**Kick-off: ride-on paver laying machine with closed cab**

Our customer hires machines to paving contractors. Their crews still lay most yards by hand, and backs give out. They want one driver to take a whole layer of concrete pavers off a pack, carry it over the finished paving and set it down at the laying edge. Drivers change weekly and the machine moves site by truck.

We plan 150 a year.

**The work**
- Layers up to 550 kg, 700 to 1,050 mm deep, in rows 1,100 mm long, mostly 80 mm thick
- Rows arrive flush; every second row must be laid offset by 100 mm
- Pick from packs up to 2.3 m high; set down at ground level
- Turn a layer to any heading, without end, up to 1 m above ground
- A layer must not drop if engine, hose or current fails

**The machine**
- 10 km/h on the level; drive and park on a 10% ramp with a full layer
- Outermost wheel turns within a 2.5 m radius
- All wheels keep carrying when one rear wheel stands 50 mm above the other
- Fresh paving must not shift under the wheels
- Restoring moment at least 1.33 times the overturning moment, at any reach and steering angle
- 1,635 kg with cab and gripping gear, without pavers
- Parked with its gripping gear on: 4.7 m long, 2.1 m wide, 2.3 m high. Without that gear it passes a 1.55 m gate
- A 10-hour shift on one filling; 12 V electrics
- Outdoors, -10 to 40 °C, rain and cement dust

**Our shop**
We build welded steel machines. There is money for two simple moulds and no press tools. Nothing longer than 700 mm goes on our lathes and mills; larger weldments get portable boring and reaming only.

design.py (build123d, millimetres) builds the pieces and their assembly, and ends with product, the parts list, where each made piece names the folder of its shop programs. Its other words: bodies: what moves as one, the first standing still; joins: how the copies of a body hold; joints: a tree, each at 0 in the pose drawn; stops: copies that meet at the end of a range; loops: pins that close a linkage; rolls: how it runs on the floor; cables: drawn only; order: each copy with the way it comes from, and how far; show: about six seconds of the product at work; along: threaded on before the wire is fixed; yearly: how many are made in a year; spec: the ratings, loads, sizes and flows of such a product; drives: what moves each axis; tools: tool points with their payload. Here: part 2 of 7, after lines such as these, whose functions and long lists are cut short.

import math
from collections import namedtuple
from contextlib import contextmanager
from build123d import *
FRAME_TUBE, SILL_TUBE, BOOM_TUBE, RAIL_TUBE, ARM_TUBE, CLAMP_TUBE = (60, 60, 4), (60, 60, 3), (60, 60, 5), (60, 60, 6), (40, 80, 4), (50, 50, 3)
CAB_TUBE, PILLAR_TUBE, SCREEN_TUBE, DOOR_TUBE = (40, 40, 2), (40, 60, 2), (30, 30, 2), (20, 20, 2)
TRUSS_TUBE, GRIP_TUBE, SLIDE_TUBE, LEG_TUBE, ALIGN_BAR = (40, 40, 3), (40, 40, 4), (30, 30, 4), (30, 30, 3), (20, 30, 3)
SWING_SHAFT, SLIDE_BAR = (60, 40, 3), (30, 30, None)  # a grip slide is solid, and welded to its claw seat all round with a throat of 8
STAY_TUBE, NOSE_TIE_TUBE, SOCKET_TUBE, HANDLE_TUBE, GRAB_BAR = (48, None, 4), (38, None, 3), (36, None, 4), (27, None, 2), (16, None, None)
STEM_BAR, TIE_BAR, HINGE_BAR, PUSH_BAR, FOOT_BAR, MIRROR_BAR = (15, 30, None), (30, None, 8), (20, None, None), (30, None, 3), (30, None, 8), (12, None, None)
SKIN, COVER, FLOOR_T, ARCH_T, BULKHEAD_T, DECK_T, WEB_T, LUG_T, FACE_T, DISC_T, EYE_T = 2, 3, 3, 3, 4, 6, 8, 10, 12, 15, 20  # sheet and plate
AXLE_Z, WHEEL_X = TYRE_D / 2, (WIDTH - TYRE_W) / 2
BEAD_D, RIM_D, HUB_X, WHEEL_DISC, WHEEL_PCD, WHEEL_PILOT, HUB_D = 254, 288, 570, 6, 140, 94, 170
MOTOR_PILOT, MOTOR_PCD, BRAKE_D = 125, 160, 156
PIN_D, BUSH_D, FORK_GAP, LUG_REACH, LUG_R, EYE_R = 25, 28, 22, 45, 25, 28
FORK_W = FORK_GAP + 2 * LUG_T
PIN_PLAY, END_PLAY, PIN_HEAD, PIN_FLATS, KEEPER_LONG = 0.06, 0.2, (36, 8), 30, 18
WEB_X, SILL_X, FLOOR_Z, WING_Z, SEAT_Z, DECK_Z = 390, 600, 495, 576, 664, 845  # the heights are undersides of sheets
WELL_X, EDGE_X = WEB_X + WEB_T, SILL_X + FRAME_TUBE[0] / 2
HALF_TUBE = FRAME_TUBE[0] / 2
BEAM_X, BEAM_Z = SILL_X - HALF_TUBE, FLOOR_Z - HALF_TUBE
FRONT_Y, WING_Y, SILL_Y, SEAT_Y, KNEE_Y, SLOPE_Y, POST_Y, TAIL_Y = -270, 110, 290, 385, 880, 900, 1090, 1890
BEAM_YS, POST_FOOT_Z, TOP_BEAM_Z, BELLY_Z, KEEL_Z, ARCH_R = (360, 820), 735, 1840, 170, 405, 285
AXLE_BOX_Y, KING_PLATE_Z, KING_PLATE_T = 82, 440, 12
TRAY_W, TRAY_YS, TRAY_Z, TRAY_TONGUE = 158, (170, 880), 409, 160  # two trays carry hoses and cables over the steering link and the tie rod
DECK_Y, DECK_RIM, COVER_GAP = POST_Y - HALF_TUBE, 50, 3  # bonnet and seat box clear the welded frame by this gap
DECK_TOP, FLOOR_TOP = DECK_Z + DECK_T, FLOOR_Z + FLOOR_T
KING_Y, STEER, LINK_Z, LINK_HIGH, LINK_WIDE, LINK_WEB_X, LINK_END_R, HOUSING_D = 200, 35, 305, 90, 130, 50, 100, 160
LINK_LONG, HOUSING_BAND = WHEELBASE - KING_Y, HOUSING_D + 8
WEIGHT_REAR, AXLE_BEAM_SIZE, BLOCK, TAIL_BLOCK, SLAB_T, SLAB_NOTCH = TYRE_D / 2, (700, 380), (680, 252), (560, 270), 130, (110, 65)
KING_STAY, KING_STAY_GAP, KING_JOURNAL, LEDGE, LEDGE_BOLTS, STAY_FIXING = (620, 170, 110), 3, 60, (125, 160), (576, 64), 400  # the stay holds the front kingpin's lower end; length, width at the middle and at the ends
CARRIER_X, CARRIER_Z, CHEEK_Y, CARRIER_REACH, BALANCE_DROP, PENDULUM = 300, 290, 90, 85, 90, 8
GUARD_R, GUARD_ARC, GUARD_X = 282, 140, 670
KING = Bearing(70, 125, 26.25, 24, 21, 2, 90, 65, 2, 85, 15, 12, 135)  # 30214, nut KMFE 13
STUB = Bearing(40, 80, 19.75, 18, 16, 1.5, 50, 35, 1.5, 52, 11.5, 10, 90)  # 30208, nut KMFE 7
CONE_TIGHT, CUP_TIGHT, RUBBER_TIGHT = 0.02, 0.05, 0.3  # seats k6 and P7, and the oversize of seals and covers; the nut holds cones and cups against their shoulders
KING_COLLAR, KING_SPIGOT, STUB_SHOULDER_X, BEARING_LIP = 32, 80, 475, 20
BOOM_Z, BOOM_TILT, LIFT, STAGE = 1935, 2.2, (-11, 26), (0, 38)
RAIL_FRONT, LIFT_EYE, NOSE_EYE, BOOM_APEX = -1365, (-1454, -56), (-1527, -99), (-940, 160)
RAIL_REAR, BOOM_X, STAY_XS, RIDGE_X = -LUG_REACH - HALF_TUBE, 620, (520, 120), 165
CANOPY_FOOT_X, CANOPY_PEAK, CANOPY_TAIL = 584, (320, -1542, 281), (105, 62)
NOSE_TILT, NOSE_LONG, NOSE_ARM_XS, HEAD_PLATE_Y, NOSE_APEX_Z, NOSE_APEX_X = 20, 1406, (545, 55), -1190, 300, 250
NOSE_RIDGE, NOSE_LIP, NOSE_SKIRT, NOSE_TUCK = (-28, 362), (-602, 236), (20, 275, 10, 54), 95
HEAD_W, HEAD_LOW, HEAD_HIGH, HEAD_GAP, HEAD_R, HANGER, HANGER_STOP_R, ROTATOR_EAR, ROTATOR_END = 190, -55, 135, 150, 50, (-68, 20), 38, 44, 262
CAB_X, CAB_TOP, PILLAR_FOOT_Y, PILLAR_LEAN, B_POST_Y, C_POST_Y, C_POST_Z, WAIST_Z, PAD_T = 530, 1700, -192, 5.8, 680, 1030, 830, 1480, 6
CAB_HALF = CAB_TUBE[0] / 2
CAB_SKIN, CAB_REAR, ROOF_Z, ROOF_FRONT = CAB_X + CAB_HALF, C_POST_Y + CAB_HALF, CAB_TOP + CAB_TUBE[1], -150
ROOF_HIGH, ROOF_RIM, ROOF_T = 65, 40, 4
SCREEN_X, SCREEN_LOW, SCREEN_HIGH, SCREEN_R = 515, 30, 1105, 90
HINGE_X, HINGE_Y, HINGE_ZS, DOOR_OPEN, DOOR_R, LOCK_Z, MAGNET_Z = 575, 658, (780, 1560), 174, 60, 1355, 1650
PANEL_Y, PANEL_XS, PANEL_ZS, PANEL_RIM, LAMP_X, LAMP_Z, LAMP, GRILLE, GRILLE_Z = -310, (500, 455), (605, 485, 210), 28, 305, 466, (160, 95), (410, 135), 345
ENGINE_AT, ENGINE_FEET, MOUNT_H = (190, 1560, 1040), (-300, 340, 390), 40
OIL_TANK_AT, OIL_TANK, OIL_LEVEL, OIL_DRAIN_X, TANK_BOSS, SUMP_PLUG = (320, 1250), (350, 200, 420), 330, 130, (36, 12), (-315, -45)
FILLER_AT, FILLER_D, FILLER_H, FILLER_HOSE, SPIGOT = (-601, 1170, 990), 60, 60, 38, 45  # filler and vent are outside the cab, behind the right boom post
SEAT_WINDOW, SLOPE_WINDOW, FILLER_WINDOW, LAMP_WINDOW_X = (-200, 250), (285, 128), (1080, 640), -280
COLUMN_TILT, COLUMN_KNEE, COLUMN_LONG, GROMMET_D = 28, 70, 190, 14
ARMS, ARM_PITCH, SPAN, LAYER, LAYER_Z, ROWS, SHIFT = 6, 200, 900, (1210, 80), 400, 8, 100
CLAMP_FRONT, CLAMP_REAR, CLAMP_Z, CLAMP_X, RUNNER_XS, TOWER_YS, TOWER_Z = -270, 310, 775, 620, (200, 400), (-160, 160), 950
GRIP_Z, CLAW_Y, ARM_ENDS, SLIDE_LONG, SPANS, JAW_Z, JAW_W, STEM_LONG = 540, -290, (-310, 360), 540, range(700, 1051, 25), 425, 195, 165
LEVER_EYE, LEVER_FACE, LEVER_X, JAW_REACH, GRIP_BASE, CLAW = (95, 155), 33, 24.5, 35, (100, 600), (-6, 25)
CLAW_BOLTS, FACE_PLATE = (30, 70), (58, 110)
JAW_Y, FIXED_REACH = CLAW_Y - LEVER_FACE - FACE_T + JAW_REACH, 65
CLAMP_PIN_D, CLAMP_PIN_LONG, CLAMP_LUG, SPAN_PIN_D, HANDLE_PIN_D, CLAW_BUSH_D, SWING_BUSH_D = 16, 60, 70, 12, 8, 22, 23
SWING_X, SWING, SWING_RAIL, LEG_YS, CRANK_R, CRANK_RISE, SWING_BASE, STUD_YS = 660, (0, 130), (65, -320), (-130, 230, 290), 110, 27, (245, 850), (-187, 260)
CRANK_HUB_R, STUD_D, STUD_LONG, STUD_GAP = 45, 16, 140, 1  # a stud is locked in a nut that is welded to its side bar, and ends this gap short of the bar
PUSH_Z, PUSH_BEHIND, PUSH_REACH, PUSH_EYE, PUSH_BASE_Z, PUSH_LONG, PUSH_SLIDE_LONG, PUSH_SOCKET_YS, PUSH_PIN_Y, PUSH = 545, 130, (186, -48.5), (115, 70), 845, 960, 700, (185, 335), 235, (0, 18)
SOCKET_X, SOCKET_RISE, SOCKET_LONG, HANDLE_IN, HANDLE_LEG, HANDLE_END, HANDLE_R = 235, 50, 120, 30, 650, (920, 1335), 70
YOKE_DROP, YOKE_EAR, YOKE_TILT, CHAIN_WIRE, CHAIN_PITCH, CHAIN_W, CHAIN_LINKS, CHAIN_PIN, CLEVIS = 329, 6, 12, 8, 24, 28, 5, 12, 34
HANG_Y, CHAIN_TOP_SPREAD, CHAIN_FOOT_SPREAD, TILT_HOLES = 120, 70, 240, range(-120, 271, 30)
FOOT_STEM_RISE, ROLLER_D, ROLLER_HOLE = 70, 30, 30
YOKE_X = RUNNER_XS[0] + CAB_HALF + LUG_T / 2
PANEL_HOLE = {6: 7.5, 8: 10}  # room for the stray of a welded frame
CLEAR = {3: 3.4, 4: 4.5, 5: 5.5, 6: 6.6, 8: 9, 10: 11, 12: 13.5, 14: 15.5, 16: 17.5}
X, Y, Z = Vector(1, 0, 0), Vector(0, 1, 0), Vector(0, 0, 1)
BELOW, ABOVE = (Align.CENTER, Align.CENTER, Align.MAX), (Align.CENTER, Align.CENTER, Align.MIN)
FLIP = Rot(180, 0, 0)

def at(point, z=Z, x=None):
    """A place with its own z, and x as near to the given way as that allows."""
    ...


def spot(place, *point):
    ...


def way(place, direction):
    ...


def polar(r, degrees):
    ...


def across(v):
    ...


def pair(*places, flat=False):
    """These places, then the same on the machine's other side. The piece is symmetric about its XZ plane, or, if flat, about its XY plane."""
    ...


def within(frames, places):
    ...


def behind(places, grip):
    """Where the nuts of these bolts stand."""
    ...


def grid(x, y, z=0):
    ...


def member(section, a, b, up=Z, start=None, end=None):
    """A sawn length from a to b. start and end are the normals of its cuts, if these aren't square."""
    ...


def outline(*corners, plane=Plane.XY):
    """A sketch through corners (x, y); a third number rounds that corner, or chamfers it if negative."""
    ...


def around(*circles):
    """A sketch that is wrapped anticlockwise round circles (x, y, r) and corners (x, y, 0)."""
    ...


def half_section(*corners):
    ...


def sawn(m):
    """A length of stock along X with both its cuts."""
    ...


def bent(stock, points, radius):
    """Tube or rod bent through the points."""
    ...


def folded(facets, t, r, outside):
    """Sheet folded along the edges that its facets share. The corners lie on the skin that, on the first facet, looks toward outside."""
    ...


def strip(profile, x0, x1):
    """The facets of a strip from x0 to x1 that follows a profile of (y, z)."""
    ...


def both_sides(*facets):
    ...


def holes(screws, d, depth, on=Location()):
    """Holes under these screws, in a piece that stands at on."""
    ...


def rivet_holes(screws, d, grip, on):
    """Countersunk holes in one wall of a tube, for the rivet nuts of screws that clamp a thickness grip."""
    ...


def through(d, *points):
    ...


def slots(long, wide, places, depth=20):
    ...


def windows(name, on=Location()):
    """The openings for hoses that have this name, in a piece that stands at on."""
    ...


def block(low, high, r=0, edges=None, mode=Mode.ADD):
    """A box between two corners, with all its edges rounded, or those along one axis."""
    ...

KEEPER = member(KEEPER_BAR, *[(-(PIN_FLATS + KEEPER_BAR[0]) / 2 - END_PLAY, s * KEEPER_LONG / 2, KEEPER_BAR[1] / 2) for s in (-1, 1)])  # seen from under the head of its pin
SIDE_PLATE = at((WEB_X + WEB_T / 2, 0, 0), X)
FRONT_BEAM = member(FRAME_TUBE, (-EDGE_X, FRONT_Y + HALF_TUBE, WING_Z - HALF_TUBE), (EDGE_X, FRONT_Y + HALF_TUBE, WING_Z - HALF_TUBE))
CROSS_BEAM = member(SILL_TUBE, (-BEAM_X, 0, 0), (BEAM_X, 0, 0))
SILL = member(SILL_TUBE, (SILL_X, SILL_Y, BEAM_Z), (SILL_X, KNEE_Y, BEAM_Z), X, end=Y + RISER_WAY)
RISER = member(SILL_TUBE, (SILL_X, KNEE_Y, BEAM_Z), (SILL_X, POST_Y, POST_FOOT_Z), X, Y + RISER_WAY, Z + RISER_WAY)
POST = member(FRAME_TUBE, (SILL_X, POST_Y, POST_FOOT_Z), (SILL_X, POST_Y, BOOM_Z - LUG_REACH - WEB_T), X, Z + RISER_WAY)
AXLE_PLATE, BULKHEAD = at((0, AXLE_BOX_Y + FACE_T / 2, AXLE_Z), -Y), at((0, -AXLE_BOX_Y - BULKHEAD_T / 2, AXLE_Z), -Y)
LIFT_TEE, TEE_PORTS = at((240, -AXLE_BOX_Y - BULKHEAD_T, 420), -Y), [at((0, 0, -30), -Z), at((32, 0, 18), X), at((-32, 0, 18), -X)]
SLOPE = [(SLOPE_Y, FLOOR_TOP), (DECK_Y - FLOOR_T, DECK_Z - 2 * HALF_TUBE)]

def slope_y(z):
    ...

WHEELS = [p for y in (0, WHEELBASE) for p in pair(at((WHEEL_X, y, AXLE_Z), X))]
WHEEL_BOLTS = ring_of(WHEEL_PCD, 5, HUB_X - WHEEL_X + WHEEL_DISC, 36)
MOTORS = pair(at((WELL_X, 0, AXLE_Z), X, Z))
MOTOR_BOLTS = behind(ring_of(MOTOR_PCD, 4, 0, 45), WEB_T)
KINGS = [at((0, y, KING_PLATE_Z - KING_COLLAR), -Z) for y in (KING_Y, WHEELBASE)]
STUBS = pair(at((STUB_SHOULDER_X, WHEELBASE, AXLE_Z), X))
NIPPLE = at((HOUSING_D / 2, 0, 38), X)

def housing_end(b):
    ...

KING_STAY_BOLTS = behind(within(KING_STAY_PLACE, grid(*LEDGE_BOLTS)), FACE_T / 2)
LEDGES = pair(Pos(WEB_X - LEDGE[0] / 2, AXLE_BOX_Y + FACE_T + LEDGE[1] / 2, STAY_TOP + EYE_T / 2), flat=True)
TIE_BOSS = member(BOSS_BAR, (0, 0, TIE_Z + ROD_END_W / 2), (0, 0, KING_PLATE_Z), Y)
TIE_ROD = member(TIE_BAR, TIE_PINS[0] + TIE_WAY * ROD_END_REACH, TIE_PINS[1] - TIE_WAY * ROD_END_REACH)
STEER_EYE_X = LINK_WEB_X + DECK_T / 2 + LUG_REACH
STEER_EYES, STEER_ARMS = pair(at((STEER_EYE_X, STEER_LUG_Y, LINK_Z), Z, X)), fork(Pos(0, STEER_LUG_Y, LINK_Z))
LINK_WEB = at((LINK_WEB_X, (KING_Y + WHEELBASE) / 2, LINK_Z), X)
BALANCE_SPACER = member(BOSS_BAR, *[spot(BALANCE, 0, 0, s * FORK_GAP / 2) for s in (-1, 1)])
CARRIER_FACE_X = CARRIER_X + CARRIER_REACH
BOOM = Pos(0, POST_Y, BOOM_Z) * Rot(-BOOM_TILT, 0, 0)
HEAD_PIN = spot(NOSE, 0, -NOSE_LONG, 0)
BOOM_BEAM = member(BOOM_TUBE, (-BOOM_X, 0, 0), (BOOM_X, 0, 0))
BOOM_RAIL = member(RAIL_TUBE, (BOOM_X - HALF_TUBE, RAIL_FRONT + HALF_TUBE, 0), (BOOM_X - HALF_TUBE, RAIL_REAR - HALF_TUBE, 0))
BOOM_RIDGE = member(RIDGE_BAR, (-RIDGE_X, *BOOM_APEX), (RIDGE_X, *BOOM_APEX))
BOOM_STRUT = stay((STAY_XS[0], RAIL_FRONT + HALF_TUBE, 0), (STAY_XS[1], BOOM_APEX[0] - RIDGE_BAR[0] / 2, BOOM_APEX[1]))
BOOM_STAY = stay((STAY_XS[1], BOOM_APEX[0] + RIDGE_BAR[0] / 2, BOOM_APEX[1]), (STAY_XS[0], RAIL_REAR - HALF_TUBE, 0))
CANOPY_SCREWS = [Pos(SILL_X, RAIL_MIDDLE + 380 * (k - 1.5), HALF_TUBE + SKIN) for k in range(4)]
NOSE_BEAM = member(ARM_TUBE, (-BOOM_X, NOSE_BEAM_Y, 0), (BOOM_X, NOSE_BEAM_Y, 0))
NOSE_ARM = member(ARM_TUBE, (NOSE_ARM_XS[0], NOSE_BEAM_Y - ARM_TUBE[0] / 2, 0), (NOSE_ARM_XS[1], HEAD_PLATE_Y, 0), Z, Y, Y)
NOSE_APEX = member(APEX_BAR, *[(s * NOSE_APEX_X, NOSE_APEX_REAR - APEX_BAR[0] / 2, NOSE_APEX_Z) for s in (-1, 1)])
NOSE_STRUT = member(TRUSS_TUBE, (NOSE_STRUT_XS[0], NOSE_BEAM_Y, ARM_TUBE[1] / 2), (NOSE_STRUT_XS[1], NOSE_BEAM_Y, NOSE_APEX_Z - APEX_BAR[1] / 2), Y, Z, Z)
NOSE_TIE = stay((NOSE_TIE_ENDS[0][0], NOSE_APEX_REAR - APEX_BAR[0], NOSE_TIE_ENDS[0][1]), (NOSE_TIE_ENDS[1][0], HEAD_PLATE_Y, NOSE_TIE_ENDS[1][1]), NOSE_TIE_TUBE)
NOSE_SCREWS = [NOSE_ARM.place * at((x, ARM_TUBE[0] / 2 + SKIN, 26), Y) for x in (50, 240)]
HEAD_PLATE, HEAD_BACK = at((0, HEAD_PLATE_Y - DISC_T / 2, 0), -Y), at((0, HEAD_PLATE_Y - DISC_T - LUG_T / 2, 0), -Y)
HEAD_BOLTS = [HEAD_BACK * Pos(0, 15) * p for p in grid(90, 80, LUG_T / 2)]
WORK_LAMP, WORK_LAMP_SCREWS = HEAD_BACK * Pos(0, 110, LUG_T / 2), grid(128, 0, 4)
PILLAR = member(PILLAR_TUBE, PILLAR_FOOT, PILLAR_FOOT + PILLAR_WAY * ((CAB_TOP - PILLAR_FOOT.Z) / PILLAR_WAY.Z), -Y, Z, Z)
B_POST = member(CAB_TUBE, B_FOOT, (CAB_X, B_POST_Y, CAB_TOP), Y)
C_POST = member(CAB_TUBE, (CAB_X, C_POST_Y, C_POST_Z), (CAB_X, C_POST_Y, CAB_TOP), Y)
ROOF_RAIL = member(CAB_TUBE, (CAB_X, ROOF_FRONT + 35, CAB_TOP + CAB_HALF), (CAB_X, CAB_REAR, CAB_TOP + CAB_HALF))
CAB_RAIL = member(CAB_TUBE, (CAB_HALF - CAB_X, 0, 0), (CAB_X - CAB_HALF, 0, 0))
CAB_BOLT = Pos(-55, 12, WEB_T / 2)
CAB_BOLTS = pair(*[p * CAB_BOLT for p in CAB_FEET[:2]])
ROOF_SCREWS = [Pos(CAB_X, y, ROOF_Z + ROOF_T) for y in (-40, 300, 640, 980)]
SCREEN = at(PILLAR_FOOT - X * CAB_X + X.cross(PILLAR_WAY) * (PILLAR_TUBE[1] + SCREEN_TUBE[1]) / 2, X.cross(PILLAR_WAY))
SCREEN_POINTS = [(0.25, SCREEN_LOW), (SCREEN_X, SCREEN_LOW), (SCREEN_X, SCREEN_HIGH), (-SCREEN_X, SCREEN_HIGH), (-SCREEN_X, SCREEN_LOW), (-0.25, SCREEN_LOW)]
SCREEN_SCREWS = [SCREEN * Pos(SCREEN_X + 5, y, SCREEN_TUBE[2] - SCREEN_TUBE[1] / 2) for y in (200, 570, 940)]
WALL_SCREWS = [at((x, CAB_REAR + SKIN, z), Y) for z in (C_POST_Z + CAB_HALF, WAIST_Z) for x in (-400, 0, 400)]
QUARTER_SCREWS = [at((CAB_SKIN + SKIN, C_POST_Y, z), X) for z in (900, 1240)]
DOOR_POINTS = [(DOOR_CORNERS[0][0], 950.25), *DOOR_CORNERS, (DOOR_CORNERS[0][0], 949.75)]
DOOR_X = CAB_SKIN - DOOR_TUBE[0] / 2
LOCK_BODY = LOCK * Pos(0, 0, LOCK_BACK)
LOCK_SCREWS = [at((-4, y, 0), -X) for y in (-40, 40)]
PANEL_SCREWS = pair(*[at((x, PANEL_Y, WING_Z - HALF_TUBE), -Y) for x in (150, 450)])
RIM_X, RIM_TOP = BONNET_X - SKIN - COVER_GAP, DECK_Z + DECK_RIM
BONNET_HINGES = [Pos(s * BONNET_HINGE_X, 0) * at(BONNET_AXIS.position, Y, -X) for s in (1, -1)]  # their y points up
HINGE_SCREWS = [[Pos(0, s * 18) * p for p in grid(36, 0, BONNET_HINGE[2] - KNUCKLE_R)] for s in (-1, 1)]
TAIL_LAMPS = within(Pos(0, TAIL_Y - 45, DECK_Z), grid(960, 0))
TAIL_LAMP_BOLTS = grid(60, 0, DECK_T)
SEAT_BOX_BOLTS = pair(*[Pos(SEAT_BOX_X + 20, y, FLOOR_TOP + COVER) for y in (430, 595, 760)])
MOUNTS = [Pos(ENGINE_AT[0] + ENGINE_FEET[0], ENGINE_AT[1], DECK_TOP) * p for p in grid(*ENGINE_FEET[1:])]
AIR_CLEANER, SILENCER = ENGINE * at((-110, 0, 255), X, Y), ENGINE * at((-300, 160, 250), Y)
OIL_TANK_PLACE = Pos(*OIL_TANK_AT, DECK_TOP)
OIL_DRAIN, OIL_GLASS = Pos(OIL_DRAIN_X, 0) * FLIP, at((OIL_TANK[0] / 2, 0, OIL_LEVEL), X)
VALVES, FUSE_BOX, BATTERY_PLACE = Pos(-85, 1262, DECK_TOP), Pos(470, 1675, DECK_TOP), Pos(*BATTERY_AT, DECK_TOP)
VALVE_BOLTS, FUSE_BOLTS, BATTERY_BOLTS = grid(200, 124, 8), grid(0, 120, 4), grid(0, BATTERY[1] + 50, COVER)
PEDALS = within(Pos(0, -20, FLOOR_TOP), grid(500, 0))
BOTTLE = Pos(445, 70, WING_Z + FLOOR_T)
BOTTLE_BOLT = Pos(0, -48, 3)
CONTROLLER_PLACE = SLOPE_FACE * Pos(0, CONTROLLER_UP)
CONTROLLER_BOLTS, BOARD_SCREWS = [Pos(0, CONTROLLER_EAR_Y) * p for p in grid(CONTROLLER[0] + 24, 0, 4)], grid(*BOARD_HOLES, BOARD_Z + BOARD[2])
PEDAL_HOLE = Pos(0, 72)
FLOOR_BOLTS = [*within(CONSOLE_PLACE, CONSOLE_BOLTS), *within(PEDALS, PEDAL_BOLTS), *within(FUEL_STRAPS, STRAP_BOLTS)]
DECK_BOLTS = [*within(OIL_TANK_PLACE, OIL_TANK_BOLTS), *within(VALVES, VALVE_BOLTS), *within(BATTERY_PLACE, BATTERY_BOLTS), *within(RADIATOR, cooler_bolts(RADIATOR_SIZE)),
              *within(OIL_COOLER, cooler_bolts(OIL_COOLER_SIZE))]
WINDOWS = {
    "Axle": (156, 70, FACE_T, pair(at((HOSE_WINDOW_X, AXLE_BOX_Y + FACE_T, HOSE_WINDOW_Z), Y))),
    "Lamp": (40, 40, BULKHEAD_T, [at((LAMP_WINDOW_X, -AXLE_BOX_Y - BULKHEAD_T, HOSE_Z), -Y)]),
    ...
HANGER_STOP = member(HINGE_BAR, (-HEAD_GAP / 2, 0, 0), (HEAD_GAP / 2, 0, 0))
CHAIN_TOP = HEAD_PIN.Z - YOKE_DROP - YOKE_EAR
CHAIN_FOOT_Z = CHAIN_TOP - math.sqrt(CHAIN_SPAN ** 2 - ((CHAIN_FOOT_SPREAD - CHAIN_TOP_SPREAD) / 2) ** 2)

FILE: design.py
CHAIN_TOPS, CHAIN_FEET = (pair(*[at((YOKE_X, HANG_Y + s * spread / 2, z), X) for s in (1, -1)]) for spread, z in ((CHAIN_TOP_SPREAD, CHAIN_TOP), (CHAIN_FOOT_SPREAD, CHAIN_FOOT_Z)))
CLAMP_HALF = CLAMP_TUBE[0] / 2
CLAMP_BEAM = member(CLAMP_TUBE, (-CLAMP_X, 0, CLAMP_Z), (CLAMP_X, 0, CLAMP_Z))
RUNNER = member(TRUSS_TUBE, (0, CLAMP_FRONT + CLAMP_HALF, CLAMP_Z), (0, CLAMP_REAR - CLAMP_HALF, CLAMP_Z))
TOWER_POST = member(TRUSS_TUBE, (0, 0, CLAMP_Z + CAB_HALF), (0, 0, TOWER_Z), Y)
TOWER_TIE = member(LEG_TUBE, (CAB_HALF - RUNNER_XS[0], 0, TOWER_Z - CAB_HALF), (RUNNER_XS[0] - CAB_HALF, 0, TOWER_Z - CAB_HALF))
ARM_PLACES = [Pos(ARM_PITCH * ((ARMS - 1) / 2 - k), 0, 0) for k in range(ARMS)]
ARM = member(GRIP_TUBE, (0, ARM_ENDS[0], GRIP_Z), (0, ARM_ENDS[1], GRIP_Z))
FIXED_FACE_Y = JAW_Y + SPAN + FIXED_REACH
SLIDE = member(SLIDE_BAR, (0, FIXED_FACE_Y - FACE_T - SLIDE_LONG, GRIP_Z), (0, FIXED_FACE_Y - FACE_T, GRIP_Z))
SPAN_PIN = at((0, CLAMP_REAR, GRIP_Z), X)
HANGERS = [at((0, y + CLAMP_HALF + WEB_T / 2, CLAMP_Z), Y, -X) for y in (CLAMP_FRONT, CLAMP_REAR)]
HANGER_BOLTS = grid(54, 0, WEB_T / 2)
# The face against which a claw's stem is clamped: its z points away from the stones, its y up.
CLAW_FACES = [at((0, CLAW_Y - LEVER_FACE - FACE_T, GRIP_Z - 10), -Y), at((0, FIXED_FACE_Y, GRIP_Z - 10), Y, -X)]
CLAW_SCREWS = grid(*CLAW_BOLTS, STEM_BAR[1] + WEB_T)
STEM = member(STEM_BAR, (0, JAW_Z + LUG_T - GRIP_Z + 10, STEM_BAR[1] / 2), (0, JAW_Z + LUG_T - GRIP_Z + 10 + STEM_LONG, STEM_BAR[1] / 2))
CLAW_PIVOT = at((0, CLAW_Y, GRIP_Z), X)
GRIP_EYE, GRIP_FOOT = CLAW_PIVOT * Pos(*LEVER_EYE), at((0, *GRIP_BASE), X, Z - Y)
SWING_PIVOT = at((SWING_X, 0, CLAMP_Z), -Y)
SWING_ENDS = (CLAMP_FRONT - CLAMP_HALF, CLAMP_REAR + CLAMP_HALF)
SWING_TUBE = member(SWING_SHAFT, (SWING_X, SWING_ENDS[0] + EYE_T + 1, CLAMP_Z), (SWING_X, SWING_ENDS[1] - EYE_T - 1, CLAMP_Z))
SWING_ROD = member(HINGE_BAR, (SWING_X, SWING_ENDS[0] - LUG_T, CLAMP_Z), (SWING_X, SWING_ENDS[1] + LUG_T, CLAMP_Z))
ROD_WASHERS = [SWING_ROD.place * at((x, 0, 0), X * s) for x, s in ((0, -1), (SWING_ROD.long, 1))]
RAIL_X, BAR_Z, BAR_X = SWING_X + SWING_RAIL[0], CLAMP_Z + SWING_RAIL[1], LAYER[0] / 2 + ALIGN_BAR[0] / 2
SWING_LEG = member(LEG_TUBE, (SWING_X, 0, CLAMP_Z - SWING_SHAFT[1] / 2), (RAIL_X, 0, BAR_Z + LEG_TUBE[1] / 2), Y, Z, Z)
SWING_RAIL_BAR = member(LEG_TUBE, (RAIL_X, STUD_YS[0] - 25, BAR_Z), (RAIL_X, LEG_YS[-1] + 25, BAR_Z))
SIDE_BAR = member(ALIGN_BAR, (BAR_X, JAW_Y + 10, BAR_Z), (BAR_X, JAW_Y + SPAN - 10, BAR_Z))
STUDS = [at((BAR_X + ALIGN_BAR[0] / 2 + STUD_GAP + STUD_LONG, y, BAR_Z), X) for y in STUD_YS]
ROLLER_BOLTS = [at((BAR_X - ALIGN_BAR[0] / 2 + ALIGN_BAR[2], JAW_Y + SPAN * (k + 0.5) / ROWS, BAR_Z), X) for k in range(ROWS)]
SWING_EYES = pair(Pos(0, TOWER_YS[1]) * SWING_PIVOT * Pos(*polar(CRANK_R, CRANK_RISE)))
SWING_BASES = pair(at((SWING_BASE[0], TOWER_YS[1], SWING_BASE[1]), -Y))
PUSH_Y = JAW_Y + SPAN + PUSH_BEHIND  # the push-down device has a slide of its own, and is set to the span with the rear claws
PUSH_HANGER = member(TRUSS_TUBE, (0, CLAMP_REAR, GRIP_Z + GRIP_TUBE[1] / 2), (0, CLAMP_REAR, CLAMP_Z - CLAMP_HALF), Y)
PUSH_SOCKET = member(GRIP_TUBE, *[(0, y, GRIP_Z) for y in PUSH_SOCKET_YS])
PUSH_SLIDE = member(SLIDE_TUBE, (0, PUSH_Y - CAB_HALF - PUSH_SLIDE_LONG, GRIP_Z), (0, PUSH_Y - CAB_HALF, GRIP_Z))
PUSH_PIN = Pos(0, PUSH_PIN_Y, GRIP_Z)
PUSH_POST = member(TRUSS_TUBE, (0, PUSH_Y, PUSH_Z - 22), (0, PUSH_Y, PUSH_BASE_Z + 25), X)
PUSH_PIVOT = at((0, PUSH_Y, PUSH_Z), -X, -Y)
PUSH_EYE_PLACE, PUSH_BASE = PUSH_PIVOT * Pos(*PUSH_EYE), at((0, PUSH_Y - CLAMP_LUG + 10, PUSH_BASE_Z), -X, -Y)
PUSH_ROD = member(PUSH_BAR, spot(PUSH_PIVOT, *PUSH_REACH, -PUSH_LONG / 2), spot(PUSH_PIVOT, *PUSH_REACH, PUSH_LONG / 2))
FOOT_STEM = member(FOOT_BAR, (RUNNER_XS[0], 0, LAYER_Z + LAYER[1] + FOOT_STEM_RISE), (RUNNER_XS[0], 0, CLAMP_Z - CAB_HALF), Y)
SOCKET_WAY, SOCKET_FOOT = Vector(polar(1, SOCKET_RISE)[0], 0, polar(1, SOCKET_RISE)[1]), Vector(SOCKET_X, 0, CLAMP_Z + CLAMP_HALF)
SOCKET = member(SOCKET_TUBE, SOCKET_FOOT, SOCKET_FOOT + SOCKET_WAY * SOCKET_LONG, Y, Z)
SOCKET_BOLT = SOCKET.place * Pos(SOCKET_LONG - 30, 0, SOCKET_TUBE[0] / 2)
HANDLE_SIDE = [SOCKET_FOOT + SOCKET_WAY * HANDLE_IN, SOCKET_FOOT + SOCKET_WAY * HANDLE_LEG, Vector(HANDLE_END[0], 0, HANDLE_END[1])]
HANDLE_POINTS = [p + Y * CLAMP_FRONT for p in HANDLE_SIDE] + [p + Y * CLAMP_REAR for p in HANDLE_SIDE[::-1]]
CLAMP_VALVE = Pos(0, TOWER_YS[0], TOWER_TIE.place.position.Z - LEG_TUBE[1] / 2)
CLAMP_VALVE_SCREWS = grid(56, 0, LEG_TUBE[2])
CLAMP_INLETS = [at((x, -65, -30), -Y) for x in (11, 33, -11, -33)]
CLAMP_OUTLETS = [at((x, 52, z), Y) for z in (-80, -55, -30) for x in (37.5, 22.5, 7.5, -7.5, -22.5, -37.5)]


def lift_drop(angle):
    """How far the clamp comes down when the boom alone turns by this angle."""
    return HEAD_PIN.Z - BOOM_Z - spot(Rot(-angle, 0, 0), *(HEAD_PIN - BOOM.position)).Z


def ram_places(base, eye, toward):
    """Barrel and rod of a cylinder between two pins, with its ports on the side toward which this points."""
    along, pin = eye.position - base.position, way(base, Z)
    return [at(p.position, pin * math.copysign(1, pin.cross(along).dot(toward)), along) for p in (base, eye)]


def ram_ports(ram):
    return [at((x, ram.tube / 2 + 12, 0), Y) for x in (ram.neck + 16, ram.neck + 8 + ram.bore / 2 + ram.stroke)]


# ---------------------------------------------------------------- pivots

def make_lug():
    with BuildPart() as lug:
        extrude(around((0, 0, LUG_R), (-LUG_REACH, LUG_R, 0), (-LUG_REACH, -LUG_R, 0)), LUG_T / 2, both=True)
        Hole(PIN_D / 2)
    return lug.part


def eye_plate(tube):
    """An eye whose root reaches the walls of the tube that it stands on."""
    root = tube[1] / 2 - 2
    extrude(around((0, 0, EYE_R), (-LUG_REACH, root, 0), (-LUG_REACH, -root, 0)), EYE_T / 2, both=True)
    Hole(BUSH_D / 2)


def make_boom_eye():
    with BuildPart() as eye:
        eye_plate(FRAME_TUBE)
    return eye.part


def make_nose_eye():
    with BuildPart() as eye:
        eye_plate(ARM_TUBE)
    return eye.part


def headed_pin(grip):
    """A pin with two flats on its head, a relief and an M20 end for its lock nut."""
    r, end, (head, high) = (PIN_D - PIN_PLAY) / 2, -grip - END_PLAY, PIN_HEAD
    revolve(half_section((0, high), (head / 2, high, -1), (head / 2, 0), (r, 0), (r, end, -1), (8.2, end), (8.2, end - 4), (10, end - 4), (10, end - 28, -1.5), (0, end - 28)), Axis.Z)
    with Locations(*grid(PIN_FLATS + head, 0)):
        Box(head, head, high, align=ABOVE, mode=Mode.SUBTRACT)


def make_pivot_pin():
    with BuildPart() as pin:
        headed_pin(FORK_W)
    return pin.part


def make_head_pin():
    with BuildPart() as pin:
        headed_pin(HEAD_GAP + 2 * LUG_T)
    return pin.part


def make_pin_keeper():
    with BuildPart() as keeper:
        sawn(KEEPER)
    return keeper.part


# ---------------------------------------------------------------- main frame

def make_side_plate():
    step, tube = WING_Z + FLOOR_T, FRAME_TUBE[0]
    with BuildPart() as plate:
        extrude(outline((FRONT_Y, 420, 40), (-110, BELLY_Z, 40), (250, BELLY_Z, 40), (400, KEEL_Z, 60), (960, KEEL_Z, 60), (1250, 688, 200), (TAIL_Y - 20, DECK_Z - tube, 15), (TAIL_Y - 20, DECK_Z),
                        (DECK_Y + tube, DECK_Z), (DECK_Y + tube, DECK_Z - tube), SLOPE[1], (slope_y(step), step, 15),
                        (FRONT_Y + tube, step), (FRONT_Y + tube, WING_Z - tube), (FRONT_Y, WING_Z - tube)), WEB_T / 2, both=True)
        with BuildSketch():
            with Locations(*[(y, BEAM_Z + 0.3) for y in BEAM_YS]):
                RectangleRounded(tube + 0.6, tube + 0.6, 1.5 * SILL_TUBE[2])
        extrude(amount=WEB_T, both=True, mode=Mode.SUBTRACT)
        slots(*WINDOWS["Filler"][:2], [Pos(FILLER_WINDOW)])
        through(MOTOR_PILOT + 0.5, (0, AXLE_Z))
        windows("Side", SIDE_PLATE)
        holes(within(MOTORS[0], MOTOR_BOLTS), CLEAR[12], WEB_T, SIDE_PLATE)
    return plate.part


def axle_wall(t):
    """A wall of the box between the wheel motors."""
    extrude(outline((WEB_X, BELLY_Z - AXLE_Z), (WEB_X, FLOOR_Z - AXLE_Z), (-WEB_X, FLOOR_Z - AXLE_Z), (-WEB_X, BELLY_Z - AXLE_Z)), t / 2, both=True)


def make_axle_plate():
    with BuildPart() as plate:
        axle_wall(FACE_T)
        windows("Axle", AXLE_PLATE)
        slots(340, 190, [Pos(0, 50)])
    return plate.part


def make_bulkhead():
    with BuildPart() as plate:
        axle_wall(BULKHEAD_T)
        windows("Lamp", BULKHEAD)
        slots(420, 180, [Pos(0, 45)])
        holes([LIFT_TEE], 22.5, BULKHEAD_T, BULKHEAD)
    return plate.part


def make_hose_tray():
    x, (front, rear), lip = TRAY_W / 2, TRAY_YS, BEAM_Z - HALF_TUBE - TRAY_Z
    with BuildPart() as tray:
        folded([*strip([(front, 0), (rear, 0)], -x, x), *both_sides([(x, front, 0), (x, rear - 12, 0), (x, rear - 12, lip), (x, front, lip)]),
                *strip([(rear, 0), (rear + TRAY_TONGUE, TRAY_TONGUE)], 6 - x, x - 6)], SKIN, 3, -Z)
    return tray.part


def make_filler_bracket():
    root = POST_Y + HALF_TUBE - FILLER_AT[1]
    with BuildPart() as bracket:
        extrude(around((0, 0, FILLER_D / 2 + 6), (-22, root, 0), (22, root, 0)), DECK_T / 2, both=True)
        Hole(FILLER_HOSE / 2 + 0.25)
    return bracket.part


def make_kingpin_plate():
    with BuildPart() as plate:
        front, rear = AXLE_BOX_Y + FACE_T - KING_Y, BEAM_YS[0] - HALF_TUBE - KING_Y
        extrude(outline((WEB_X, front), (WEB_X, rear), (-WEB_X, rear), (-WEB_X, front)), KING_PLATE_T / 2, both=True)
        Hole(KING_SPIGOT / 2 + 0.25)
    return plate.part


def make_front_beam():
    with BuildPart() as beam:
        sawn(FRONT_BEAM)
        rivet_holes(PANEL_SCREWS, 8, FRONT_Y - PANEL_Y, FRONT_BEAM.place)
    return beam.part


def make_cross_beam():
    with BuildPart() as beam:
        sawn(CROSS_BEAM)
    return beam.part


def make_sill():
    with BuildPart() as sill:
        sawn(SILL)
    return sill.part


def make_sill_riser():
    with BuildPart() as riser:
        sawn(RISER)
    return riser.part


def make_boom_post():
    with BuildPart() as post:
        sawn(POST)
    return post.part


def make_post_cap():
    with BuildPart() as cap:
        with BuildSketch():
            RectangleRounded(*FRAME_TUBE[:2], 6)
        extrude(amount=WEB_T)
    return cap.part


def make_floor():
    with BuildPart() as floor:
        folded(strip([(FRONT_Y + HALF_TUBE, FLOOR_TOP), *SLOPE], -WEB_X, WEB_X), FLOOR_T, 6, Z)
        holes(FLOOR_BOLTS, CLEAR[8], 12)
        holes(within(CONTROLLER_PLACE, CONTROLLER_BOLTS), CLEAR[6], 12)
        holes(within(PEDALS, [PEDAL_HOLE]), GROMMET_D, 12)
        windows("Console")
        windows("Slope")
    return floor.part


def wing():
    """Front mudguard and footboard in one sheet."""
    edge, inner, step = EDGE_X + ARCH_T, BEAM_X - 4, KNEE_Y - 25
    with BuildPart() as sheet:
        folded([*strip([(FRONT_Y, WING_Z + FLOOR_T), (WING_Y, WING_Z + FLOOR_T), (SILL_Y, FLOOR_TOP)], WELL_X, edge),
                [(x, y, FLOOR_TOP) for x, y in ((WELL_X, SILL_Y), (edge, SILL_Y), (edge, step), (inner, step), (inner, SLOPE_Y), (WELL_X, SLOPE_Y))], *strip(SLOPE, WELL_X, inner)], FLOOR_T, 6, Z)
        holes(CAB_BOLTS[:2], CLEAR[10], 30)
        holes(SEAT_BOX_BOLTS[:3], CLEAR[8], 12)
        holes([BOTTLE * BOTTLE_BOLT], CLEAR[6], 12)
    return sheet.part


def make_left_wing():
    with BuildPart() as sheet:
        add(wing())
    return sheet.part


def make_right_wing():
    with BuildPart() as sheet:
        add(wing())
        mirror(about=Plane.YZ, mode=Mode.REPLACE)
    return sheet.part


def make_wheel_arch():
    with BuildPart() as arch:
        extrude(outline((FRONT_Y, 490, 15), (-100, 490), (200, 310), (460, 330, 15), (460, FLOOR_Z), (SILL_Y - 4, FLOOR_Z), (WING_Y - 4, WING_Z), (FRONT_Y, WING_Z)), ARCH_T / 2, both=True)
        through(2 * ARCH_R, (0, AXLE_Z))
    return arch.part


def make_deck():
    x, y, top = RIM_X, TAIL_Y, RIM_TOP
    with BuildPart() as deck:
        folded([[(x, DECK_Y, DECK_Z), (x, y, DECK_Z), (-x, y, DECK_Z), (-x, DECK_Y, DECK_Z)], *both_sides([(x, DECK_Y, DECK_Z), (x, y - 20, DECK_Z), (x, y - 20, top), (x, DECK_Y, top)]),
                *strip([(y, DECK_Z), (y, top)], 20 - x, x - 20)], DECK_T, 8, -Z)
        holes(within(BONNET_HINGES, HINGE_SCREWS[0]), 6, 12)
        holes(MOUNTS, CLEAR[10], DECK_T)
        holes(DECK_BOLTS, CLEAR[8], 20)
        holes(within(FUSE_BOX, FUSE_BOLTS), 6, 20)
        holes(within(TAIL_LAMPS, TAIL_LAMP_BOLTS), CLEAR[6], DECK_T)
        holes([Pos(*tuple(spot(SILENCER, 230, 110, 85))[:2], DECK_TOP)], 60, DECK_T)
        holes([OIL_TANK_PLACE * OIL_DRAIN * FLIP], TANK_BOSS[0] + 20, DECK_T)
        slots(200, 120, [Pos(ENGINE_AT[0] + SUMP_PLUG[0], ENGINE_AT[1] + SUMP_PLUG[1], DECK_TOP)])  # under the sump's drain plug
        windows("Valve")
        windows("Pump")
    return deck.part


# ---------------------------------------------------------------- steering link and rear axle

def spindle_end(b, journal=0):
    """Corners of a spindle from its shoulder to its tip: fillet, bearing seat, relief, thread, and a journal if it has one."""
    r, seat, root, end = (b.bore + CONE_TIGHT) / 2, b.span - 2, b.thread / 2 - b.pitch, b.span + b.nut_h + 4
    tip = housing_end(b) + KING_STAY_GAP + FACE_T + 4
    return [(b.collar / 2, 0, -1), (r, 0, b.corner - 0.2), (r, seat, -0.5), (root, seat), (root, seat + 3), (b.thread / 2, seat + 3), (b.thread / 2, end, -1.5),
            *([(journal / 2, end), (journal / 2, tip, -1.5), (0, tip)] if journal else [(0, end)])]


def housing_bore(b, end):
    """Corners of a housing's bore, from its far end to its seal: two seats with a shoulder between."""
    r, waist = (b.od - CUP_TIGHT) / 2, b.od / 2 - 6
    return [(r, end, -1), (r, b.span - b.t), (waist, b.span - b.t), (waist, b.t), (r, b.t), (r, -BEARING_LIP, -1)]


def kingpin_top(plate):
    """Corners of a kingpin's spigot, which is welded through a plate, and of its collar."""
    top = -KING_COLLAR - plate - 6
    return [(0, top), (KING_SPIGOT / 2, top, -1), (KING_SPIGOT / 2, -KING_COLLAR), (KING.collar / 2, -KING_COLLAR)]


def make_kingpin():
    with BuildPart() as pin:  # held at both ends, between the kingpin plate and the stay
        revolve(half_section(*kingpin_top(KING_PLATE_T), *spindle_end(KING, KING_JOURNAL - PIN_PLAY)), Axis.Z)
    return pin.part


def make_turntable_pin():
    with BuildPart() as pin:
        revolve(half_section(*kingpin_top(EYE_T), *spindle_end(KING)), Axis.Z)
    return pin.part


def make_kingpin_stay():
    x, middle, end = (size / 2 for size in KING_STAY)
    with BuildPart() as plate:
        extrude(outline((x, -end, 10), (x, end, 10), (0, middle, 300), (-x, end, 10), (-x, -end, 10), (0, -middle, 300)), FACE_T / 2, both=True)
        Hole(KING_JOURNAL / 2)
        through(CLEAR[16], *grid(*LEDGE_BOLTS))
        through(CLEAR[6], *grid(STAY_FIXING, 0))  # by these it is held down while it is bored
    return plate.part


def make_stay_ledge():
    with BuildPart() as ledge:
        Box(*LEDGE, EYE_T)
        holes(KING_STAY_BOLTS[:2], 16, FACE_T + EYE_T, LEDGES[0])
    return ledge.part


def make_stub_axle():
    with BuildPart() as stub:
        back, r = CARRIER_FACE_X - STUB_SHOULDER_X, STUB.collar / 2
        revolve(half_section((0, back - 6), (r, back - 6, -1), (r, back + DISC_T), (r + 5, back + DISC_T), (r + 5, -BEARING_LIP - 25), (r, -BEARING_LIP - 5), *spindle_end(STUB)), Axis.Z)
    return stub.part


def make_bearing_housing():
    with BuildPart() as housing:  # the seats are turned before the link is welded, not bored in it afterwards
        r, band, (top, low) = HOUSING_D / 2, HOUSING_BAND / 2, (KINGS[0].position.Z - LINK_Z + s * LINK_HIGH / 2 for s in (-1, 1))
        revolve(half_section((r, -BEARING_LIP, -1), (r, top), (band, top), (band, low), (r, low), (r, housing_end(KING), -1), *housing_bore(KING, housing_end(KING))), Axis.Z)
        holes([Rot(0, 0, 90) * NIPPLE], 6, 30)
    return housing.part


def make_rear_hub():
    face, end = HUB_X - STUB_SHOULDER_X, housing_end(STUB)
    with BuildPart() as hub:
        revolve(half_section((50, -BEARING_LIP, -1), (50, face - DISC_T), (HUB_D / 2, face - DISC_T, -1), (HUB_D / 2, face, -1), (WHEEL_PILOT / 2 - 0.1, face), (WHEEL_PILOT / 2 - 0.1, end, -1),
                             *housing_bore(STUB, end)), Axis.Z)
        holes(within(WHEELS[2], WHEEL_BOLTS), 14, 30, STUBS[0])
    return hub.part


def make_link_flange():
    with BuildPart() as flange:
        with BuildSketch():
            Rectangle(LINK_WIDE, LINK_LONG)
            with Locations(*grid(0, LINK_LONG)):
                Circle(LINK_END_R)
        extrude(amount=WEB_T / 2, both=True)
        fillet(flange.edges().filter_by(Axis.Z).filter_by(lambda e: abs(abs(e.center().X) - LINK_WIDE / 2) < 0.01), 80)
        through(HOUSING_D + 0.5, *grid(0, LINK_LONG))
    return flange.part


def make_link_web():
    with BuildPart() as web:
        Box(LINK_LONG - 2 * math.sqrt((HOUSING_BAND / 2) ** 2 - (LINK_WEB_X - DECK_T / 2) ** 2), LINK_HIGH, DECK_T)
        with Locations(*[Pos(0, 0.2) * Pos((LINK_WEB.inverse() * arm).position) * Pos(0, 0, LINK_WEB_X) for arm in STEER_ARMS]):
            Box(2 * LUG_R + 0.4, LUG_T + 0.4, DECK_T, mode=Mode.SUBTRACT)
    return web.part


def make_steering_arm():
    with BuildPart() as arm:  # passes through both webs of the link
        with BuildSketch():
            SlotCenterToCenter(2 * STEER_EYE_X, 2 * LUG_R)
        extrude(amount=LUG_T / 2, both=True)
        through(PIN_D, *grid(2 * STEER_EYE_X, 0))
    return arm.part


def make_tie_boss():
    with BuildPart() as boss:
        sawn(TIE_BOSS)
        holes([at((0, 0, 0), -X)], 16, 32)
    return boss.part


def make_axle_beam():
    with BuildPart() as beam:
        with BuildSketch():
            with Locations((0, WEIGHT_REAR - AXLE_BEAM_SIZE[1] / 2)):
                RectangleRounded(*AXLE_BEAM_SIZE, 35)
        extrude(amount=EYE_T / 2, both=True)
        Hole(KING_SPIGOT / 2 + 0.25)
    return beam.part


def make_counterweight():
    with BuildPart() as slab:
        with BuildSketch():
            RectangleRounded(*BLOCK, 25)
            with Locations((0, -BLOCK[1] / 2)):  # clear of the turntable pin
                RectangleRounded(SLAB_NOTCH[0], 2 * SLAB_NOTCH[1], 50, mode=Mode.SUBTRACT)
        extrude(amount=SLAB_T)
    return slab.part


def make_tail_weight():
    x, high = TAIL_BLOCK[0] / 2, TAIL_BLOCK[1]
    with BuildPart() as slab:
        extrude(outline((x, 0), (-x, 0), (-x, -high, 40), (x, -high, 40)), SLAB_T)
    return slab.part

def make_carrier_hanger():
    with BuildPart() as hanger:
        extrude(around((0, 0, LUG_R), (32, KING_PLATE_Z - CARRIER_Z, 0), (-50, KING_PLATE_Z - CARRIER_Z, 0)), LUG_T / 2, both=True)
        Hole(PIN_D / 2)
    return hanger.part


def make_carrier_cheek():
    top = [tuple(spot(Rot(0, 0, -PENDULUM), x, KING_PLATE_Z - CARRIER_Z, 0))[:2] for x in (15, 60)]  # lies against the axle beam at full swing
    with BuildPart() as cheek:
        extrude(around((0, -BALANCE_DROP, EYE_R), (CARRIER_REACH, -80, 0), (CARRIER_REACH, 125, 0), (*top[1], 0), (*top[0], 0), (0, 0, 36)), EYE_T / 2, both=True)
        through(BUSH_D, (0, 0), (0, -BALANCE_DROP))
    return cheek.part


def make_carrier_plate():
    with BuildPart() as plate:
        with BuildSketch():
            with BuildLine():
                arc = CenterArc((0, 0), GUARD_R, 180 - GUARD_ARC, GUARD_ARC)
                Polyline(arc @ 1, (-CHEEK_Y - 30, -70), (CHEEK_Y + 30, -70), arc @ 0)
            make_face()
        extrude(amount=DISC_T / 2, both=True)
        Hole(STUB.collar / 2 + 0.25)
    return plate.part


def make_mudguard():
    with BuildPart() as guard:
        with BuildSketch():
            with BuildLine():
                arc = CenterArc((0, 0), GUARD_R, 180 - GUARD_ARC, GUARD_ARC)
                outer = CenterArc((0, 0), GUARD_R + COVER, 180 - GUARD_ARC, GUARD_ARC)
                Polyline(arc @ 1, (-GUARD_R, -12), (-GUARD_R - COVER, -12), outer @ 1)
                Line(arc @ 0, outer @ 0)
            make_face()
        extrude(amount=(GUARD_X - CARRIER_FACE_X) / 2, both=True)
    return guard.part


def make_balance_bar():
    with BuildPart() as bar:
        with BuildSketch():
            SlotCenterToCenter(2 * CARRIER_X, 2 * LUG_R)
        extrude(amount=LUG_T / 2, both=True)
        through(PIN_D, *grid(2 * CARRIER_X, 0))
    return bar.part


def make_balance_spacer():
    with BuildPart() as spacer:
        sawn(BALANCE_SPACER)
    return spacer.part


def make_tie_rod():
    with BuildPart() as rod:
        sawn(TIE_ROD)
        holes([at((0, 0, 0), -X), at((TIE_ROD.long, 0, 0), X)], 16, 40)
    return rod.part


# ---------------------------------------------------------------- boom, nose and head

def make_boom_beam():
    with BuildPart() as beam:
        sawn(BOOM_BEAM)
    return beam.part


def make_boom_rail():
    with BuildPart() as rail:
        sawn(BOOM_RAIL)
        holes(CANOPY_SCREWS, 6, SKIN + RAIL_TUBE[2], BOOM_RAIL.place)
    return rail.part


def make_boom_ridge():
    with BuildPart() as ridge:
        sawn(BOOM_RIDGE)
    return ridge.part


def make_boom_strut():
    with BuildPart() as strut:
        sawn(BOOM_STRUT)
    return strut.part


def make_boom_stay():
    with BuildPart() as tube:
        sawn(BOOM_STAY)
    return tube.part


def make_boom_cheek():
    y, z = RAIL_FRONT - NOSE_EYE[0], -NOSE_EYE[1]
    with BuildPart() as cheek:
        extrude(around((0, 0, LUG_R), (y + 24, z - 50, 0), (y + 24, z + 24, 0), (y - HALF_TUBE, z + 24, 0)), LUG_T / 2, both=True)
        with Locations((y, z)):
            Box(*FRAME_TUBE[:2], LUG_T, mode=Mode.SUBTRACT)
        through(PIN_D, (0, 0), (LIFT_EYE[0] - NOSE_EYE[0], LIFT_EYE[1] - NOSE_EYE[1]))
    return cheek.part


def make_canopy():
    (x, front, peak), (rear, tail), foot = CANOPY_PEAK, CANOPY_TAIL, HALF_TUBE + SKIN
    tail_x = CANOPY_FOOT_X + (x - CANOPY_FOOT_X) * (tail - foot) / (peak - foot)
    side = [(x, front, peak), (tail_x, rear, tail), (CANOPY_FOOT_X, rear, foot), (CANOPY_FOOT_X, front - 20, foot)]
    rim = [(CANOPY_FOOT_X, front - 20, foot), (CANOPY_FOOT_X, rear, foot), (BOOM_X, rear, foot), (BOOM_X, front + 20, foot)]
    with BuildPart() as canopy:
        folded([[side[0], side[1], (-tail_x, rear, tail), (-x, front, peak)], *both_sides(side, rim)], SKIN, 4, Z)
        holes(pair(*CANOPY_SCREWS), PANEL_HOLE[6], SKIN)
    return canopy.part


def make_nose_beam():
    with BuildPart() as beam:
        sawn(NOSE_BEAM)
    return beam.part


def make_left_nose_arm():
    with BuildPart() as arm:
        sawn(NOSE_ARM)
        rivet_holes(NOSE_SCREWS, 6, SKIN, NOSE_ARM.place)
    return arm.part


def make_right_nose_arm():
    with BuildPart() as arm:
        add(make_left_nose_arm())
        mirror(about=Plane.XZ, mode=Mode.REPLACE)
    return arm.part


def make_nose_ridge():
    with BuildPart() as ridge:
        sawn(NOSE_APEX)
    return ridge.part


def make_nose_strut():
    with BuildPart() as strut:
        sawn(NOSE_STRUT)
    return strut.part


def make_nose_tie():
    with BuildPart() as tie:
        sawn(NOSE_TIE)
    return tie.part


def make_nose_cover():
    start, end, low, high = NOSE_SKIRT
    skirt = [spot(NOSE_ARM.place, s, ARM_TUBE[0] / 2 + SKIN, z) for s, z in ((start, high), (end, high), (end, low), (start, low))]
    flare = (skirt[1].X - skirt[0].X) / (skirt[1].Y - skirt[0].Y)
    ridge, lip, heel = (Vector(skirt[0].X + flare * (y - skirt[0].Y) - (z - high), y, z) for y, z in (NOSE_RIDGE, NOSE_LIP, (NOSE_RIDGE[0], high)))  # the sides lean in at 45 degrees
    a, b = (ridge + (heel - ridge) * k for k in (0.06, 0.8))
    tuck = [a, b, b + Y * NOSE_TUCK, a + (heel - ridge) * 0.05 + Y * NOSE_TUCK]  # slides under the canopy
    with BuildPart() as cover:
        folded([[ridge, lip, across(lip), across(ridge)], *both_sides([ridge, heel, skirt[1], lip], skirt, tuck)], SKIN, 4, Z)
        holes(pair(*NOSE_SCREWS), PANEL_HOLE[6], SKIN)
    return cover.part


def head_outline():
    return outline((HEAD_W / 2, HEAD_LOW, 8), (HEAD_W / 2, HEAD_HIGH, 20), (-HEAD_W / 2, HEAD_HIGH, 20), (-HEAD_W / 2, HEAD_LOW, 8))


def make_nose_plate():
    with BuildPart() as plate:
        extrude(head_outline(), DISC_T / 2, both=True)
        holes(HEAD_BOLTS, 12, 30, HEAD_PLATE)
    return plate.part


def make_head_plate():
    with BuildPart() as plate:
        extrude(head_outline(), LUG_T / 2, both=True)
        holes(HEAD_BOLTS, CLEAR[12], 30, HEAD_BACK)
        holes(within(WORK_LAMP, WORK_LAMP_SCREWS), 6, 30, HEAD_BACK)
    return plate.part


def make_head_cheek():
    reach = NOSE_LONG + HEAD_PLATE_Y - DISC_T - LUG_T
    with BuildPart() as cheek:
        extrude(around((0, 0, HEAD_R), (reach, -45, 0), (reach, 75, 0)), LUG_T / 2, both=True)
        Hole(PIN_D / 2)
    return cheek.part


def make_yoke():
    x, y, _ = spot(Rot(0, 0, -YOKE_TILT), 25, YOKE_DROP - ROTATOR_END, 0)  # this shoulder meets the rotator's shaft at full tilt
    end, top, low = YOKE_X - LUG_T / 2, 18 - YOKE_EAR, -18 - YOKE_EAR
    with BuildPart() as yoke:
        extrude(around((end, low, 0), (end, top, 0), (x, y, 0), (-x, y, 0), (-end, top, 0), (-end, low, 0), (0, 0, 34)), EYE_T / 2, both=True)
        Hole(BUSH_D / 2)
    return yoke.part


def make_chain_spreader():
    with BuildPart() as spreader:
        with BuildSketch():
            RectangleRounded(CHAIN_TOP_SPREAD + 34, 46, 20)
        extrude(amount=LUG_T / 2, both=True)
        through(CHAIN_PIN + 0.2, *grid(CHAIN_TOP_SPREAD, 0))
    return spreader.part


def make_hanger_stop():
    with BuildPart() as stop:
        sawn(HANGER_STOP)
    return stop.part


# ---------------------------------------------------------------- cab and panels

def make_left_pillar():
    with BuildPart() as pillar:
        sawn(PILLAR)
        rivet_holes(SCREEN_SCREWS, 6, SCREEN_TUBE[2], PILLAR.place)
    return pillar.part


def make_right_pillar():
    with BuildPart() as pillar:
        add(make_left_pillar())
        mirror(about=Plane.XZ, mode=Mode.REPLACE)
    return pillar.part


def make_door_post():
    with BuildPart() as post:
        sawn(B_POST)
    return post.part


def make_rear_post():
    with BuildPart() as post:
        sawn(C_POST)
        rivet_holes(QUARTER_SCREWS, 6, SKIN, C_POST.place)
    return post.part


def make_roof_rail():
    with BuildPart() as rail:
        sawn(ROOF_RAIL)
        rivet_holes(ROOF_SCREWS, 6, ROOF_T, ROOF_RAIL.place)
    return rail.part


def make_header():
    with BuildPart() as rail:
        sawn(CAB_RAIL)
    return rail.part


def make_wall_rail():
    with BuildPart() as rail:
        sawn(CAB_RAIL)
        rivet_holes(WALL_SCREWS[3:], 6, SKIN, Pos(0, C_POST_Y, WAIST_Z) * CAB_RAIL.place)
    return rail.part


def foot_outline():
    return outline((26, -36, 6), (26, 36, 6), (-75, 36, 12), (-75, -36, 12))


def make_cab_foot():
    with BuildPart() as foot:
        extrude(foot_outline(), WEB_T / 2, both=True)
        holes([CAB_BOLT], CLEAR[10], WEB_T)
    return foot.part


def make_cab_pad():
    with BuildPart() as pad:
        extrude(foot_outline(), PAD_T / 2, both=True)
        holes([CAB_BOLT], CLEAR[10], 2 * WEB_T)
    return pad.part


def roof_form(out, margin=0):
    """The roof's forming tool, grown by out: a hipped crown on a flat rim, which is widened by margin."""
    half, front, rear, runs = CAB_SKIN + 2, ROOF_FRONT, CAB_REAR + 3, (110, 190, 110)  # runs: side, front and rear slope
    grow = [out * math.hypot(run, ROOF_HIGH) / ROOF_HIGH for run in runs]
    with BuildPart() as form:
        for z in (0, ROOF_HIGH + out):
            side, nose, tail = (ROOF_RIM + run * z / ROOF_HIGH - g for run, g in zip(runs, grow))
            with BuildSketch(Plane.XY.offset(z)):
                with Locations((0, (front + nose + rear - tail) / 2)):
                    RectangleRounded(2 * (half - side), rear - tail - front - nose, 150 + grow[0] - z)
        loft(ruled=True)
        fillet(form.edges().group_by(Axis.Z)[-1], 120 + out)
        block((-half - margin, front - margin, -20), (half + margin, rear + margin, out))
        fillet([e for e in form.edges().filter_by_position(Axis.Z, out - 0.01, out + 0.01) if abs(e.center().X) < half - 1 and front + 1 < e.center().Y < rear - 1], 20 - out)
    return form.part


def make_cab_roof():
    with BuildPart() as roof:
        add(roof_form(ROOF_T))
        add(roof_form(0), mode=Mode.SUBTRACT)
        holes(pair(*ROOF_SCREWS), PANEL_HOLE[6], ROOF_T, Pos(0, 0, ROOF_Z))
    return roof.part


def make_screen_frame():
    with BuildPart() as frame:
        bent(SCREEN_TUBE, [(*p, 0) for p in SCREEN_POINTS], SCREEN_R)
        holes(pair(*SCREEN_SCREWS), PANEL_HOLE[6], SCREEN_TUBE[2], SCREEN)
        holes(behind(pair(*SCREEN_SCREWS), -2), 12, SCREEN_TUBE[1], SCREEN)  # the screws' heads pass
    return frame.part


def make_left_door_frame():
    with BuildPart() as frame:
        bent(DOOR_TUBE, [(*p, 0) for p in DOOR_POINTS], DOOR_R)
        rivet_holes(within(LOCK_BODY, LOCK_SCREWS), 4, 4, at((DOOR_X, 0, 0), X))
    return frame.part


def make_right_door_frame():
    with BuildPart() as frame:
        add(make_left_door_frame())
        mirror(about=Plane.XY, mode=Mode.REPLACE)
    return frame.part
